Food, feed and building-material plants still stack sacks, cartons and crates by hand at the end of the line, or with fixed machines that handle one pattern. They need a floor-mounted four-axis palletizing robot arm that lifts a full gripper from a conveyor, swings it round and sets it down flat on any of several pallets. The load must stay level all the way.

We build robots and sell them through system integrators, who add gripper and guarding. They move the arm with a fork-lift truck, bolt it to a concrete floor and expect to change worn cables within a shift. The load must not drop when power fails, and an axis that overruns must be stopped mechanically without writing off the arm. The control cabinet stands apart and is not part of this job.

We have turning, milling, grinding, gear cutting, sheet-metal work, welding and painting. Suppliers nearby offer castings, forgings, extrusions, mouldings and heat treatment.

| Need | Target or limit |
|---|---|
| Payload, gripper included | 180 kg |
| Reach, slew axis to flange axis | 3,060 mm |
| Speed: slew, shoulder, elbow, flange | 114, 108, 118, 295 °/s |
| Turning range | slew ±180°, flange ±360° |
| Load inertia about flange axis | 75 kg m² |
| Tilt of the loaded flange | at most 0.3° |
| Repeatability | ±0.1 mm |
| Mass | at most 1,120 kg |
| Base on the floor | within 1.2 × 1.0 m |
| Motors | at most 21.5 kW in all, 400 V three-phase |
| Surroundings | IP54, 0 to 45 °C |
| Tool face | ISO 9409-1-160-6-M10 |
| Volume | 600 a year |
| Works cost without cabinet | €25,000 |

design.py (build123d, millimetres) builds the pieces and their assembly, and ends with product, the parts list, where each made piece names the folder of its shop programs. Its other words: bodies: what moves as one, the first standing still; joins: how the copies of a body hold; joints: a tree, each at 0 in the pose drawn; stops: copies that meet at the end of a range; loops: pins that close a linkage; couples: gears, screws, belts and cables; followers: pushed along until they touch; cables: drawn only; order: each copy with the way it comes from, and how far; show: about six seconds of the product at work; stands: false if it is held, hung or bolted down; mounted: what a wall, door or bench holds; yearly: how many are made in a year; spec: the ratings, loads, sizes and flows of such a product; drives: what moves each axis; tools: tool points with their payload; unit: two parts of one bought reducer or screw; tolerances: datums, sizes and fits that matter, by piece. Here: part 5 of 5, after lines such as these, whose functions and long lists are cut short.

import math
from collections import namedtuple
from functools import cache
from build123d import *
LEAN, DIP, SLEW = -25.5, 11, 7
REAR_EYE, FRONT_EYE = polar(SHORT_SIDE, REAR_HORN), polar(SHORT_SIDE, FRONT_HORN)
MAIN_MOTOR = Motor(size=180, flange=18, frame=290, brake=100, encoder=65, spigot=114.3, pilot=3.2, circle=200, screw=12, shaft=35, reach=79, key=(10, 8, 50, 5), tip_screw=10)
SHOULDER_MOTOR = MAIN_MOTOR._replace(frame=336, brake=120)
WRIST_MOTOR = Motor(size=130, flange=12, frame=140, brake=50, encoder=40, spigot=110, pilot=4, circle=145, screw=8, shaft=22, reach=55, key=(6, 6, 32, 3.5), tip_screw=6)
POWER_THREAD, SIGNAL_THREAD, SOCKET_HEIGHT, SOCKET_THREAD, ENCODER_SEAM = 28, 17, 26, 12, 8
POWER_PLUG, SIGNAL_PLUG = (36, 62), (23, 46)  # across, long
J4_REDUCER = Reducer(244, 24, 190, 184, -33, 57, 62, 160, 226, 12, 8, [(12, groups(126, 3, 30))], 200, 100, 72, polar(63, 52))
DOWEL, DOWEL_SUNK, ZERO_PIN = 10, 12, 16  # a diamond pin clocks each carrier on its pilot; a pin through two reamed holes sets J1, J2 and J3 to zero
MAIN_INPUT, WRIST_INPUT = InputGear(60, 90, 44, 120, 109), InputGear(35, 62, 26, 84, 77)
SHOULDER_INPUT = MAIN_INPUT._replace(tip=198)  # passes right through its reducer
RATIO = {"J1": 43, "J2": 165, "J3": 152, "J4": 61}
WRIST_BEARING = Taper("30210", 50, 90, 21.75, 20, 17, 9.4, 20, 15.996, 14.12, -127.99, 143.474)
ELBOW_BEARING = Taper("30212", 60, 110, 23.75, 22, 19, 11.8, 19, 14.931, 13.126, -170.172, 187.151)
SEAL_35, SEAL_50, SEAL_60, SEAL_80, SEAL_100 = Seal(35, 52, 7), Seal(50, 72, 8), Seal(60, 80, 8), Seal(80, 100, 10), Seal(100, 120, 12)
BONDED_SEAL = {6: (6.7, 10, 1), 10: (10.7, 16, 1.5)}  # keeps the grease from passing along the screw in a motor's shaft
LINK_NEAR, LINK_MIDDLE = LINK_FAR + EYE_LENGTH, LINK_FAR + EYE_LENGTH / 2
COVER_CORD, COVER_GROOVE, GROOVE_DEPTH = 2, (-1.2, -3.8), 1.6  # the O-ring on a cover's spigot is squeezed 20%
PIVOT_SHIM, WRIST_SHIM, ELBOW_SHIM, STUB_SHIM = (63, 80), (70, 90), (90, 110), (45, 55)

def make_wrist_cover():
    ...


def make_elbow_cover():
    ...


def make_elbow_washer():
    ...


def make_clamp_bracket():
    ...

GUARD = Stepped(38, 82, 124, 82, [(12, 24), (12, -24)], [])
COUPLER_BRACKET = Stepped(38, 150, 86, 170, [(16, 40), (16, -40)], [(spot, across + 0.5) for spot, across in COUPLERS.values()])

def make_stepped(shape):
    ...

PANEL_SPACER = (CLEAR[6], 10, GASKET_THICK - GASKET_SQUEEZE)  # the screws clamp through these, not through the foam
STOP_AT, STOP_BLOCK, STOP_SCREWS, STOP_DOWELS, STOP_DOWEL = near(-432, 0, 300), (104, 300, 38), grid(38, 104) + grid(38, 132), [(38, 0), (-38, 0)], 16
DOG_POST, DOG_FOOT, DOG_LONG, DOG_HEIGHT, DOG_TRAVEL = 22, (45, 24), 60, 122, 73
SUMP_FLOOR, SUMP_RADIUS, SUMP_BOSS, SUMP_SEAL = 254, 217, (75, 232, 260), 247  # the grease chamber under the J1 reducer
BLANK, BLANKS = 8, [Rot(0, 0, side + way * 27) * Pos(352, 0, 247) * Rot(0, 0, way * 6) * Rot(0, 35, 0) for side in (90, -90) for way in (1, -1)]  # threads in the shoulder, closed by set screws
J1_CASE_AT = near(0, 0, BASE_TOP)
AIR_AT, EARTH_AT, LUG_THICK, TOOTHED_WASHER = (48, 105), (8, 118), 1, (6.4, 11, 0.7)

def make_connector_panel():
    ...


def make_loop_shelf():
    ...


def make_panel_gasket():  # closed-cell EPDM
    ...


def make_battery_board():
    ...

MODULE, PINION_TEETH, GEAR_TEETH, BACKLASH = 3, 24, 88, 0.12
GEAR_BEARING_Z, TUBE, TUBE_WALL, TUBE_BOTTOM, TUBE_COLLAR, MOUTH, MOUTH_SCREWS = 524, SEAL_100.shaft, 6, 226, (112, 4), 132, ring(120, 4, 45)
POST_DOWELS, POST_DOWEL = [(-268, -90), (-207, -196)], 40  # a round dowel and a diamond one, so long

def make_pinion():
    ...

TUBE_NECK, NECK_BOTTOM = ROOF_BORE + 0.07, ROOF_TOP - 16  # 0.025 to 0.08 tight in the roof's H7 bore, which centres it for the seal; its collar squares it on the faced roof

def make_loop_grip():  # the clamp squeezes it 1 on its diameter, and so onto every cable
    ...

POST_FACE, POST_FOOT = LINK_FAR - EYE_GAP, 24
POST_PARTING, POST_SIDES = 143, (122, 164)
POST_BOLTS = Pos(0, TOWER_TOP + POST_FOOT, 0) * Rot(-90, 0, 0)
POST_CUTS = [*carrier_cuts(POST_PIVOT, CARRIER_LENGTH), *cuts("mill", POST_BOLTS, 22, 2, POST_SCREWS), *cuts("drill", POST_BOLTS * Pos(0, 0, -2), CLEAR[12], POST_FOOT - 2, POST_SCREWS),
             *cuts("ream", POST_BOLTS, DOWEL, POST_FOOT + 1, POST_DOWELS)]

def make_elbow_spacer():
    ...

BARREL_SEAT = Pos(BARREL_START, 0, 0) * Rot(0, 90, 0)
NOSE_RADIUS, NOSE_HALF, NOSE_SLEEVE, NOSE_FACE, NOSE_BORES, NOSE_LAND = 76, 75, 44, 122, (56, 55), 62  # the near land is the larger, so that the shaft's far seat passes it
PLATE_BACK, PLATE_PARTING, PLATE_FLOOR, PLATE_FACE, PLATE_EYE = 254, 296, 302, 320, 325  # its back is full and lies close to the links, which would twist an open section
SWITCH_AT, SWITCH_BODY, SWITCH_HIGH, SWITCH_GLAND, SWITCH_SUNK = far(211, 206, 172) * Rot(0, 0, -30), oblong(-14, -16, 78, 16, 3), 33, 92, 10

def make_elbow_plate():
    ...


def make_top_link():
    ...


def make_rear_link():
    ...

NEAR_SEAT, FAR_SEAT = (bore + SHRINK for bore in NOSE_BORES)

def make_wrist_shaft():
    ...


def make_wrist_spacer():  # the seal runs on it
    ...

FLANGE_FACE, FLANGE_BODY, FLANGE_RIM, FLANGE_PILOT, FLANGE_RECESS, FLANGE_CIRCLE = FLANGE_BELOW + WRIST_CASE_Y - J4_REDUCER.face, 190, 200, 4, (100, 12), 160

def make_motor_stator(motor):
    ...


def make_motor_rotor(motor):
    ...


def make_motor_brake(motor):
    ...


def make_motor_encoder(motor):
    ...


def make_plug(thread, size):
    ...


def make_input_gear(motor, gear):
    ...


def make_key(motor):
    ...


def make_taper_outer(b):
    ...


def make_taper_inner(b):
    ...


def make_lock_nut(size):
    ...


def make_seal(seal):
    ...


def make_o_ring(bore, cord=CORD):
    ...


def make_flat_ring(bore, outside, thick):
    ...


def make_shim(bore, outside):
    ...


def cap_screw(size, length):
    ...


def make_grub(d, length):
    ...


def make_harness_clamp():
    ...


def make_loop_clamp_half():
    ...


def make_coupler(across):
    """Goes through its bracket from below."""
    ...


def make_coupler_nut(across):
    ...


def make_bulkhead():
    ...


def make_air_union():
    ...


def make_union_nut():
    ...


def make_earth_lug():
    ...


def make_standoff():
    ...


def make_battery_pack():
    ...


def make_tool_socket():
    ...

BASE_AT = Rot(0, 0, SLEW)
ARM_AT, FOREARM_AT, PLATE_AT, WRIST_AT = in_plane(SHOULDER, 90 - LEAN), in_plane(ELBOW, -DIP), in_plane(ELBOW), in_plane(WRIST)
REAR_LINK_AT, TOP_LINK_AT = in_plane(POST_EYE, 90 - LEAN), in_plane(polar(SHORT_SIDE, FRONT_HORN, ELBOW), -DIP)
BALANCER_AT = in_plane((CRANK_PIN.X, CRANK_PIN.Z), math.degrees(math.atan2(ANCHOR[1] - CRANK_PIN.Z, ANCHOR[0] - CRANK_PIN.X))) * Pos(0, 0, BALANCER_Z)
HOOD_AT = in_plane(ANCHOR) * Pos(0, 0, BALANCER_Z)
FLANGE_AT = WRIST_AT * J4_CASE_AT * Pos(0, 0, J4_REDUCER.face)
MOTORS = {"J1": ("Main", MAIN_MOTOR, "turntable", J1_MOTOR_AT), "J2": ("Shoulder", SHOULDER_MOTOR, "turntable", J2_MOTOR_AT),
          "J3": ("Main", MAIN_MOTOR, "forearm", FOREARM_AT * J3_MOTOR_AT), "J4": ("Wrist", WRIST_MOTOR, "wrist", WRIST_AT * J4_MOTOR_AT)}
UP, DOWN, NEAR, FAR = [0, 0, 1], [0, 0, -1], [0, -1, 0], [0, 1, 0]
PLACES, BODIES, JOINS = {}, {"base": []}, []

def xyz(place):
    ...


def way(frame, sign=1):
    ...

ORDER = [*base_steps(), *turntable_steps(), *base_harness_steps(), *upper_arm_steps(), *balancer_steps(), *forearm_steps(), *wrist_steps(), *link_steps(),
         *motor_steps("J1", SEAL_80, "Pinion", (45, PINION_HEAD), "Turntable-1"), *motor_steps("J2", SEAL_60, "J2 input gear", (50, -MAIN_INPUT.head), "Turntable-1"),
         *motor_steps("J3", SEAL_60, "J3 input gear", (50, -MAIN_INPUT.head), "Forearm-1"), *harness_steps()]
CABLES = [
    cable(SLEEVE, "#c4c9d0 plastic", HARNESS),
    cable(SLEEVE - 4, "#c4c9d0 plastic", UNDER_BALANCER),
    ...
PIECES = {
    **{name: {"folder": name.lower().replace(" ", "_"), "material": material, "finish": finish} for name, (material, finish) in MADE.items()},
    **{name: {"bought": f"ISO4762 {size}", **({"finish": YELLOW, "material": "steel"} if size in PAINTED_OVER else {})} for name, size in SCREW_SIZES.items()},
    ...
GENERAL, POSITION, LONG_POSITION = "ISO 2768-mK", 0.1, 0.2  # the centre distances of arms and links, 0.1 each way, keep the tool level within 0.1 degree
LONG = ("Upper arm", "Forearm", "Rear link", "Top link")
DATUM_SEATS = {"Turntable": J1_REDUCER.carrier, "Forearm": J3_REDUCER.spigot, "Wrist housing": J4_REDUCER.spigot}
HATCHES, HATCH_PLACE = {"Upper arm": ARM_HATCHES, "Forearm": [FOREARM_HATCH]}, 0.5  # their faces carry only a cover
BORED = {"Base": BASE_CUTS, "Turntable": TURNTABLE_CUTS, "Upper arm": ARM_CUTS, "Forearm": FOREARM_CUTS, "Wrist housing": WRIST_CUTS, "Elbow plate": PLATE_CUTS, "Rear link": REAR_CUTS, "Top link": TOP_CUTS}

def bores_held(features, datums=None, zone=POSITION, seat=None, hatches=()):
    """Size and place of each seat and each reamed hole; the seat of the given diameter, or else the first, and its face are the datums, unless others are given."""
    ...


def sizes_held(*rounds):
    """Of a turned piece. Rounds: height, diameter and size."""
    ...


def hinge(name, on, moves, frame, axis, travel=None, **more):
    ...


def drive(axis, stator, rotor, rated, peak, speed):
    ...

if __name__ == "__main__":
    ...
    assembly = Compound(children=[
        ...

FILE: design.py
        *[at * piece for piece in [make_motor_stator(WRIST_MOTOR)] for at in PLACES["Wrist motor stator"]],  # Wrist motor stator
        *[at * piece for piece in [make_motor_rotor(WRIST_MOTOR)] for at in PLACES["Wrist motor rotor"]],  # Wrist motor rotor
        *[at * piece for piece in [make_motor_brake(WRIST_MOTOR)] for at in PLACES["Wrist motor brake"]],  # Wrist motor brake
        *[at * piece for piece in [make_motor_encoder(WRIST_MOTOR)] for at in PLACES["Wrist motor encoder"]],  # Wrist motor encoder
        *[at * piece for piece in [make_key(WRIST_MOTOR)] for at in PLACES["Key 6"]],  # Key 6
        *[at * piece for piece in [make_input_gear(WRIST_MOTOR, WRIST_INPUT)] for at in PLACES["J4 input gear"]],  # J4 input gear
        *[at * piece for piece in [make_flat_ring(*BONDED_SEAL[6])] for at in PLACES["Bonded seal 6"]],  # Bonded seal 6
        *[at * piece for piece in [make_seal(SEAL_35)] for at in PLACES["Shaft seal 35"]],  # Shaft seal 35
        *[at * piece for piece in [make_plug(POWER_THREAD, POWER_PLUG)] for at in PLACES["Power plug"]],  # Power plug
        *[at * piece for piece in [make_plug(SIGNAL_THREAD, SIGNAL_PLUG)] for at in PLACES["Signal plug"]],  # Signal plug
        *[at * piece for piece in [make_tool_socket()] for at in PLACES["Tool socket"]],  # Tool socket
        *[at * piece for piece in [make_wrist_shaft()] for at in PLACES["Wrist shaft"]],  # Wrist shaft
        *[at * piece for piece in [make_grub(BLANK, BLANK)] for at in PLACES["Set screw, thread lock"]],  # Set screw, thread lock
        *[at * piece for piece in [make_wrist_spacer()] for at in PLACES["Wrist spacer"]],  # Wrist spacer
        *[at * piece for piece in [make_seal(SEAL_60)] for at in PLACES["Shaft seal 60"]],  # Shaft seal 60
        *[at * piece for piece in [make_taper_outer(WRIST_BEARING)] for at in PLACES["Bearing 30210 cup"]],  # Bearing 30210 cup
        *[at * piece for piece in [make_taper_inner(WRIST_BEARING)] for at in PLACES["Bearing 30210 cone"]],  # Bearing 30210 cone
        *[at * piece for piece in [make_shim(*WRIST_SHIM)] for at in PLACES["Shim 70"]],  # Shim 70
        *[at * piece for piece in [make_o_ring(86, COVER_CORD)] for at in PLACES["O-ring 86"]],  # O-ring 86
        *[at * piece for piece in [make_wrist_cover()] for at in PLACES["Wrist cover"]],  # Wrist cover
        *[at * piece for piece in [make_rear_link()] for at in PLACES["Rear link"]],  # Rear link
        *[at * piece for piece in [make_top_link()] for at in PLACES["Top link"]],  # Top link
        *[at * piece for piece in [make_elbow_plate()] for at in PLACES["Elbow plate"]],  # Elbow plate
        *[at * piece for piece in [make_seal(SEAL_80)] for at in PLACES["Shaft seal 80"]],  # Shaft seal 80
        *[at * piece for piece in [make_taper_outer(ELBOW_BEARING)] for at in PLACES["Bearing 30212 cup"]],  # Bearing 30212 cup
        *[at * piece for piece in [make_taper_inner(ELBOW_BEARING)] for at in PLACES["Bearing 30212 cone"]],  # Bearing 30212 cone
        *[at * piece for piece in [make_elbow_spacer()] for at in PLACES["Elbow spacer"]],  # Elbow spacer
        *[at * piece for piece in [make_shim(*ELBOW_SHIM)] for at in PLACES["Shim 90"]],  # Shim 90
        *[at * piece for piece in [make_shim(*STUB_SHIM)] for at in PLACES["Shim 45"]],  # Shim 45
        *[at * piece for piece in [make_elbow_washer()] for at in PLACES["Elbow washer"]],  # Elbow washer
        *[at * piece for piece in [make_o_ring(106, COVER_CORD)] for at in PLACES["O-ring 106"]],  # O-ring 106
        *[at * piece for piece in [make_elbow_cover()] for at in PLACES["Elbow cover"]],  # Elbow cover
        *[at * piece for piece in [make_motor_stator(MAIN_MOTOR)] for at in PLACES["Main motor stator"]],  # Main motor stator
        *[at * piece for piece in [make_motor_rotor(MAIN_MOTOR)] for at in PLACES["Main motor rotor"]],  # Main motor rotor
        *[at * piece for piece in [make_motor_brake(MAIN_MOTOR)] for at in PLACES["Main motor brake"]],  # Main motor brake
        *[at * piece for piece in [make_motor_encoder(MAIN_MOTOR)] for at in PLACES["Main motor encoder"]],  # Main motor encoder
        *[at * piece for piece in [make_key(MAIN_MOTOR)] for at in PLACES["Key 10"]],  # Key 10
        *[at * piece for piece in [make_pinion()] for at in PLACES["Pinion"]],  # Pinion
        *[at * piece for piece in [make_flat_ring(*BONDED_SEAL[10])] for at in PLACES["Bonded seal 10"]],  # Bonded seal 10
        *[at * piece for piece in [make_motor_stator(SHOULDER_MOTOR)] for at in PLACES["Shoulder motor stator"]],  # Shoulder motor stator
        *[at * piece for piece in [make_motor_rotor(SHOULDER_MOTOR)] for at in PLACES["Shoulder motor rotor"]],  # Shoulder motor rotor
        *[at * piece for piece in [make_motor_brake(SHOULDER_MOTOR)] for at in PLACES["Shoulder motor brake"]],  # Shoulder motor brake
        *[at * piece for piece in [make_motor_encoder(SHOULDER_MOTOR)] for at in PLACES["Shoulder motor encoder"]],  # Shoulder motor encoder
        *[at * piece for piece in [make_input_gear(MAIN_MOTOR, SHOULDER_INPUT)] for at in PLACES["J2 input gear"]],  # J2 input gear
        *[at * piece for piece in [make_input_gear(MAIN_MOTOR, MAIN_INPUT)] for at in PLACES["J3 input gear"]],  # J3 input gear
        *[at * piece for piece in [make_stepped(GUARD)] for at in PLACES["Harness guard"]],  # Harness guard
        *[at * piece for piece in [make_clamp_bracket()] for at in PLACES["Clamp bracket"]],  # Clamp bracket
        *[at * piece for piece in [make_harness_clamp()] for at in PLACES["Harness clamp"]],  # Harness clamp
        *[at * piece for piece in [make_loop_shelf()] for at in PLACES["Loop shelf"]],  # Loop shelf
        *[at * piece for piece in [make_loop_clamp_half()] for at in PLACES["Loop clamp half"]],  # Loop clamp half
        *[at * piece for piece in [make_loop_grip()] for at in PLACES["Loop grip"]],  # Loop grip
        *[at * piece for piece in [make_stepped(COUPLER_BRACKET)] for at in PLACES["Coupler bracket"]],  # Coupler bracket
        *[at * piece for piece in [make_coupler(POWER_THREAD)] for at in PLACES["Power coupler"]],  # Power coupler
        *[at * piece for piece in [make_coupler_nut(POWER_THREAD)] for at in PLACES["Power coupler nut"]],  # Power coupler nut
        *[at * piece for piece in [make_coupler(SIGNAL_THREAD)] for at in PLACES["Signal coupler"]],  # Signal coupler
        *[at * piece for piece in [make_coupler_nut(SIGNAL_THREAD)] for at in PLACES["Signal coupler nut"]],  # Signal coupler nut
        *[at * piece for piece in [make_panel_gasket()] for at in PLACES["Panel gasket"]],  # Panel gasket
        *[at * piece for piece in [make_flat_ring(*PANEL_SPACER)] for at in PLACES["Panel spacer"]],  # Panel spacer
        *[at * piece for piece in [make_connector_panel()] for at in PLACES["Connector panel"]],  # Connector panel
        *[at * piece for piece in [make_bulkhead()] for at in PLACES["Power socket"]],  # Power socket
        *[at * piece for piece in [make_bulkhead()] for at in PLACES["Signal socket"]],  # Signal socket
        *[at * piece for piece in [make_air_union()] for at in PLACES["Air union"]],  # Air union
        *[at * piece for piece in [make_union_nut()] for at in PLACES["Air union nut"]],  # Air union nut
        *[at * piece for piece in [make_earth_lug()] for at in PLACES["Earth lug"]],  # Earth lug
        *[at * piece for piece in [make_flat_ring(*TOOTHED_WASHER)] for at in PLACES["Toothed washer"]],  # Toothed washer
        *[at * piece for piece in [make_standoff()] for at in PLACES["Standoff"]],  # Standoff
        *[at * piece for piece in [make_battery_board()] for at in PLACES["Battery board"]],  # Battery board
        *[at * piece for piece in [make_battery_pack()] for at in PLACES["Battery pack"]],  # Battery pack
        *[at * piece for piece in [cap_screw(3, 6)] for at in PLACES["Screw M3x6"]],  # Screw M3x6
        *[at * piece for piece in [cap_screw(4, 10)] for at in PLACES["Screw M4x10, thread lock"]],  # Screw M4x10, thread lock
        *[at * piece for piece in [cap_screw(4, 30)] for at in PLACES["Screw M4x30, thread lock"]],  # Screw M4x30, thread lock
        *[at * piece for piece in [cap_screw(5, 10)] for at in PLACES["Screw M5x10, thread lock"]],  # Screw M5x10, thread lock
        *[at * piece for piece in [cap_screw(5, 20)] for at in PLACES["Screw M5x20, thread lock"]],  # Screw M5x20, thread lock
        *[at * piece for piece in [cap_screw(6, 8)] for at in PLACES["Screw M6x8"]],  # Screw M6x8
        *[at * piece for piece in [cap_screw(6, 12)] for at in PLACES["Screw M6x12, thread lock"]],  # Screw M6x12, thread lock
        *[at * piece for piece in [cap_screw(6, 16)] for at in PLACES["Screw M6x16, thread lock"]],  # Screw M6x16, thread lock
        *[at * piece for piece in [cap_screw(6, 20)] for at in PLACES["Screw M6x20, thread lock"]],  # Screw M6x20, thread lock
        *[at * piece for piece in [cap_screw(6, 35)] for at in PLACES["Screw M6x35, thread lock"]],  # Screw M6x35, thread lock
        *[at * piece for piece in [cap_screw(6, 110)] for at in PLACES["Screw M6x110"]],  # Screw M6x110
        *[at * piece for piece in [cap_screw(8, 16)] for at in PLACES["Screw M8x16, thread lock"]],  # Screw M8x16, thread lock
        *[at * piece for piece in [cap_screw(8, 20)] for at in PLACES["Screw M8x20, thread lock"]],  # Screw M8x20, thread lock
        *[at * piece for piece in [cap_screw(8, 25)] for at in PLACES["Screw M8x25"]],  # Screw M8x25
        *[at * piece for piece in [cap_screw(8, 30)] for at in PLACES["Screw M8x30"]],  # Screw M8x30
        *[at * piece for piece in [cap_screw(8, 40)] for at in PLACES["Screw M8x40"]],  # Screw M8x40
        *[at * piece for piece in [cap_screw(8, 45)] for at in PLACES["Screw M8x45"]],  # Screw M8x45
        *[at * piece for piece in [cap_screw(8, 60)] for at in PLACES["Screw M8x60"]],  # Screw M8x60
        *[at * piece for piece in [cap_screw(10, 35)] for at in PLACES["Screw M10x35"]],  # Screw M10x35
        *[at * piece for piece in [cap_screw(10, 45)] for at in PLACES["Screw M10x45, thread lock"]],  # Screw M10x45, thread lock
        *[at * piece for piece in [cap_screw(10, 50)] for at in PLACES["Screw M10x50, thread lock"]],  # Screw M10x50, thread lock
        *[at * piece for piece in [cap_screw(12, 35)] for at in PLACES["Screw M12x35"]],  # Screw M12x35
        *[at * piece for piece in [cap_screw(12, 40)] for at in PLACES["Screw M12x40"]],  # Screw M12x40
        *[at * piece for piece in [cap_screw(12, 45)] for at in PLACES["Screw M12x45"]],  # Screw M12x45
        *[at * piece for piece in [cap_screw(12, 50)] for at in PLACES["Screw M12x50"]],  # Screw M12x50
        *[at * piece for piece in [cap_screw(16, 45)] for at in PLACES["Screw M16x45"]],  # Screw M16x45
        *[at * piece for piece in [cap_screw(16, 55)] for at in PLACES["Screw M16x55"]],  # Screw M16x55
        *[at * piece for piece in [cap_screw(16, 80)] for at in PLACES["Screw M16x80"]],  # Screw M16x80
        *[at * piece for piece in [cap_screw(20, 110)] for at in PLACES["Screw M20x110"]],  # Screw M20x110
        *[at * piece for piece in [make_lock_nut(6)] for at in PLACES["Lock nut M6"]],  # Lock nut M6
        *[at * piece for piece in [make_lock_nut(20)] for at in PLACES["Lock nut M20"]],  # Lock nut M20
    ])

product = {
    "name": "Four-axis palletizing robot, 180 kg",
    "yearly": 600,
    "pieces": PIECES,
    "bodies": BODIES,
    "joins": JOINS,
    "joints": [
        hinge("J1", "base", "turntable", J1_CASE_AT, UP, [SLEW - 180, SLEW + 180]),
        # J2 runs from 40 back to 90 forward of upright, J3 from 17 above to 110 below level. A hinge is measured against the link before it, so J3 is
        # that range with J2 at 82; the controller also keeps the forearm within it at any other lean, and the arms 36 to 164 apart. Beyond it, the
        # upper arm's two crush tubes stop the forearm, folded and stretched, and the elbow plate's switch stops the robot at 18.5 above level
        hinge("J2", "turntable", "upper arm", ARM_AT * Pos(0, 0, 100), FAR, [-40 - LEAN, 90 - LEAN], after={"J3": 13}),
        hinge("J3", "upper arm", "forearm", FOREARM_AT * Pos(0, 0, 60), NEAR, [-17, 110], after={"J2": 82}),
        hinge("wrist level", "forearm", "wrist", WRIST_AT, FAR),
        hinge("J4", "wrist", "flange", FLANGE_AT, UP, [-360, 360]),
        hinge("plate level", "upper arm", "plate", PLATE_AT * Pos(0, 0, PLATE_PARTING), FAR),
        hinge("rear link foot", "turntable", "rear link", REAR_LINK_AT * Pos(0, 0, LINK_MIDDLE), FAR),
        hinge("top link foot", "plate", "top link", TOP_LINK_AT * Pos(0, 0, LINK_MIDDLE), FAR),
        hinge("balancer crank", "upper arm", "barrel", BALANCER_AT, FAR),
        {"name": "balancer stroke", "type": "slide", "on": "barrel", "moves": "rod", "at": xyz(BALANCER_AT * BARREL_SEAT), "axis": way(BALANCER_AT * BARREL_SEAT), "range": [-88, 32]},
        {"name": "stop dog", "type": "slide", "on": "base", "moves": "stop dog", "at": xyz(BASE_AT * STOP_AT), "axis": xyz(Plane(BASE_AT).y_dir), "range": [-DOG_TRAVEL, DOG_TRAVEL]},
        hinge("switch lever", "plate", "switch lever", PLATE_AT * SWITCH_AT * Pos(0, 0, SWITCH_HIGH - 8), NEAR, [0, 75]),
        hinge("J1 gear", "turntable", "J1 gear", Pos(0, 0, GEAR_BEARING_Z), UP),
        *(hinge(f"{axis} rotor", body, f"{axis} rotor", at, way(at)) for axis, (_, _, body, at) in MOTORS.items()),
    ],
    "stops": [{"joint": "stop dog", "at": end, "between": ["Stop dog-1", f"Buffer block-{k}"]} for k, end in ((1, -DOG_TRAVEL), (2, DOG_TRAVEL))],
    "followers": [{"joint": "switch lever", "between": ["Limit switch lever-1", "Forearm-1"], "toward": -1}],
    "loops": [{"between": ["rear link", "plate"], "at": xyz(PLATE_AT * Pos(*REAR_EYE, LINK_MIDDLE)), "axis": FAR},
              {"between": ["top link", "wrist"], "at": xyz(WRIST_AT * Pos(*FRONT_EYE, 131)), "axis": FAR},
              {"between": ["rod", "turntable"], "at": xyz(HOOD_AT), "axis": FAR}],
    "couples": [{"follows": "J1 gear", "drive": "J1", "ratio": -RATIO["J1"], "between": ["J1 reducer sun-1", "J1 reducer carrier-1"], "unit": True},
                {"follows": "J1 rotor", "drive": "J1 gear", "ratio": -GEAR_TEETH / PINION_TEETH, "between": ["Pinion-1", "Centre gear-1"]},
                *({"follows": f"{axis} rotor", "drive": axis, "ratio": -RATIO[axis], "between": [f"{axis} input gear-1", f"{axis} reducer {output}-1"], "unit": True}
                  for axis, output in (("J2", "case"), ("J3", "carrier"), ("J4", "carrier")))],
    # The balancer takes its share off J2, and the levelling links take the wrist's overhang off J3; the ratings are those of motor and gearing alone.
    "drives": [drive("J1", "Main motor stator-1", "Main motor rotor-1", 3900, 9800, 114), drive("J2", "Shoulder motor stator-1", "Shoulder motor rotor-1", 6700, 16000, 108),
               drive("J3", "Main motor stator-2", "Main motor rotor-2", 4400, 11000, 118), drive("J4", "Wrist motor stator-1", "Wrist motor rotor-1", 740, 1850, 295)],

    "tools": [{"on": "Tool flange-1", "at": xyz(FLANGE_AT * Pos(0, 0, FLANGE_FACE)), "payload_kg": 180}],
    # The cabinet stands apart, with the isolator, the fuses and the drives' current limits; all rails come in by the two keyed sockets of the base panel.
    # Motor rails, 400 V three-phase from one servo drive each, by the power socket and the thick cables: J1 and J3 17 A (43 A peak) and J2 23 A (58 A peak) on 4 mm2, J4 9 A (24 A peak, 2.5 mm2).
    # Brakes, 24 V from the cabinet's brake outputs, 1.3 A each (J4 0.8 A), on two cores of each thick cable; they close without current, and the cabinet's stop button cuts drives and brakes.
    # Encoders, 5 V 0.2 A each and a serial pair from their drives, by the signal socket and the thin cables; 3.6 V from the battery pack, by the battery board's fuse and diode and the signal socket, keeps their count; the cell is changed with the cabinet on.
    # Tool, 24 V 2 A and ten signals by the grey cable, and air at 6 bar by the hose, both to the tool socket.
    # J3 limit switch, two channels of 24 V 10 mA from the cabinet's stop circuit, by the signal socket and the thinnest cable; open, it cuts drives and brakes as the stop button does.
    # All that goes up the arm passes a keyed coupler on the turntable.
    # Earth: from the power socket to a lug on the panel and one on the base, and in each thick cable to a motor, whose bare flange earths turntable, forearm or wrist.
    "cables": CABLES,
    "order": ORDER,
    # One palletizing cycle. With 180 kg it asks 9000 N m of J1 and 11500 of J2 at most, and 5500 N m rms of J2.
    "show": [{"move": {"J2": 50, "J3": 20}, "seconds": 1.2}, {"move": {"J2": 30, "J3": 22}, "seconds": 0.8}, {"move": {"J1": -75, "J4": 180, "J2": 48, "J3": 42}, "seconds": 1.4},
             {"move": {"J2": 67, "J3": 41}, "seconds": 0.8}, {"move": {"J2": 44, "J3": 36}, "seconds": 0.8}, {"move": {"J1": 0, "J2": 0, "J3": 0, "J4": 0}, "seconds": 1.4}],
    "tolerances": {**{name: bores_held(features, zone=LONG_POSITION if name in LONG else POSITION, seat=DATUM_SEATS.get(name), hatches=HATCHES.get(name, ())) for name, features in BORED.items()},
                   "Link post": bores_held(POST_CUTS, [(POST_BOLTS * Pos(-237, -POST_PARTING, -POST_FOOT)).position, *((POST_BOLTS * Pos(x + DOWEL / 2, y, -POST_FOOT / 2)).position for x, y in POST_DOWELS)]),
                   "Tool flange": sizes_held((FLANGE_FACE - 5, FLANGE_RIM, "h8"), (FLANGE_FACE - 6, FLANGE_RECESS[0], "H7"), (-FLANGE_PILOT / 2, J4_REDUCER.carrier, "H7")),
                   "Cable tube": sizes_held((NECK_BOTTOM + 6, TUBE_NECK, [-0.01, 0.01]), (SUMP_SEAL, TUBE, "h8")),
                   "Wrist shaft": sizes_held(*((way * (NOSE_FACE - NOSE_LAND / 2), seat, [-0.005, 0.005]) for way, seat in ((1, NEAR_SEAT), (-1, FAR_SEAT)))),
                   "together": [["Base", "Stop block"]]},
    "stands": False,
    "mounted": ["Base-1"],
    "spec": {"grams": 1120000, "volts": 400, "watts": 21500, "ip": 54, "mates": [["Tool flange-1", "PCD 160"]]},
}
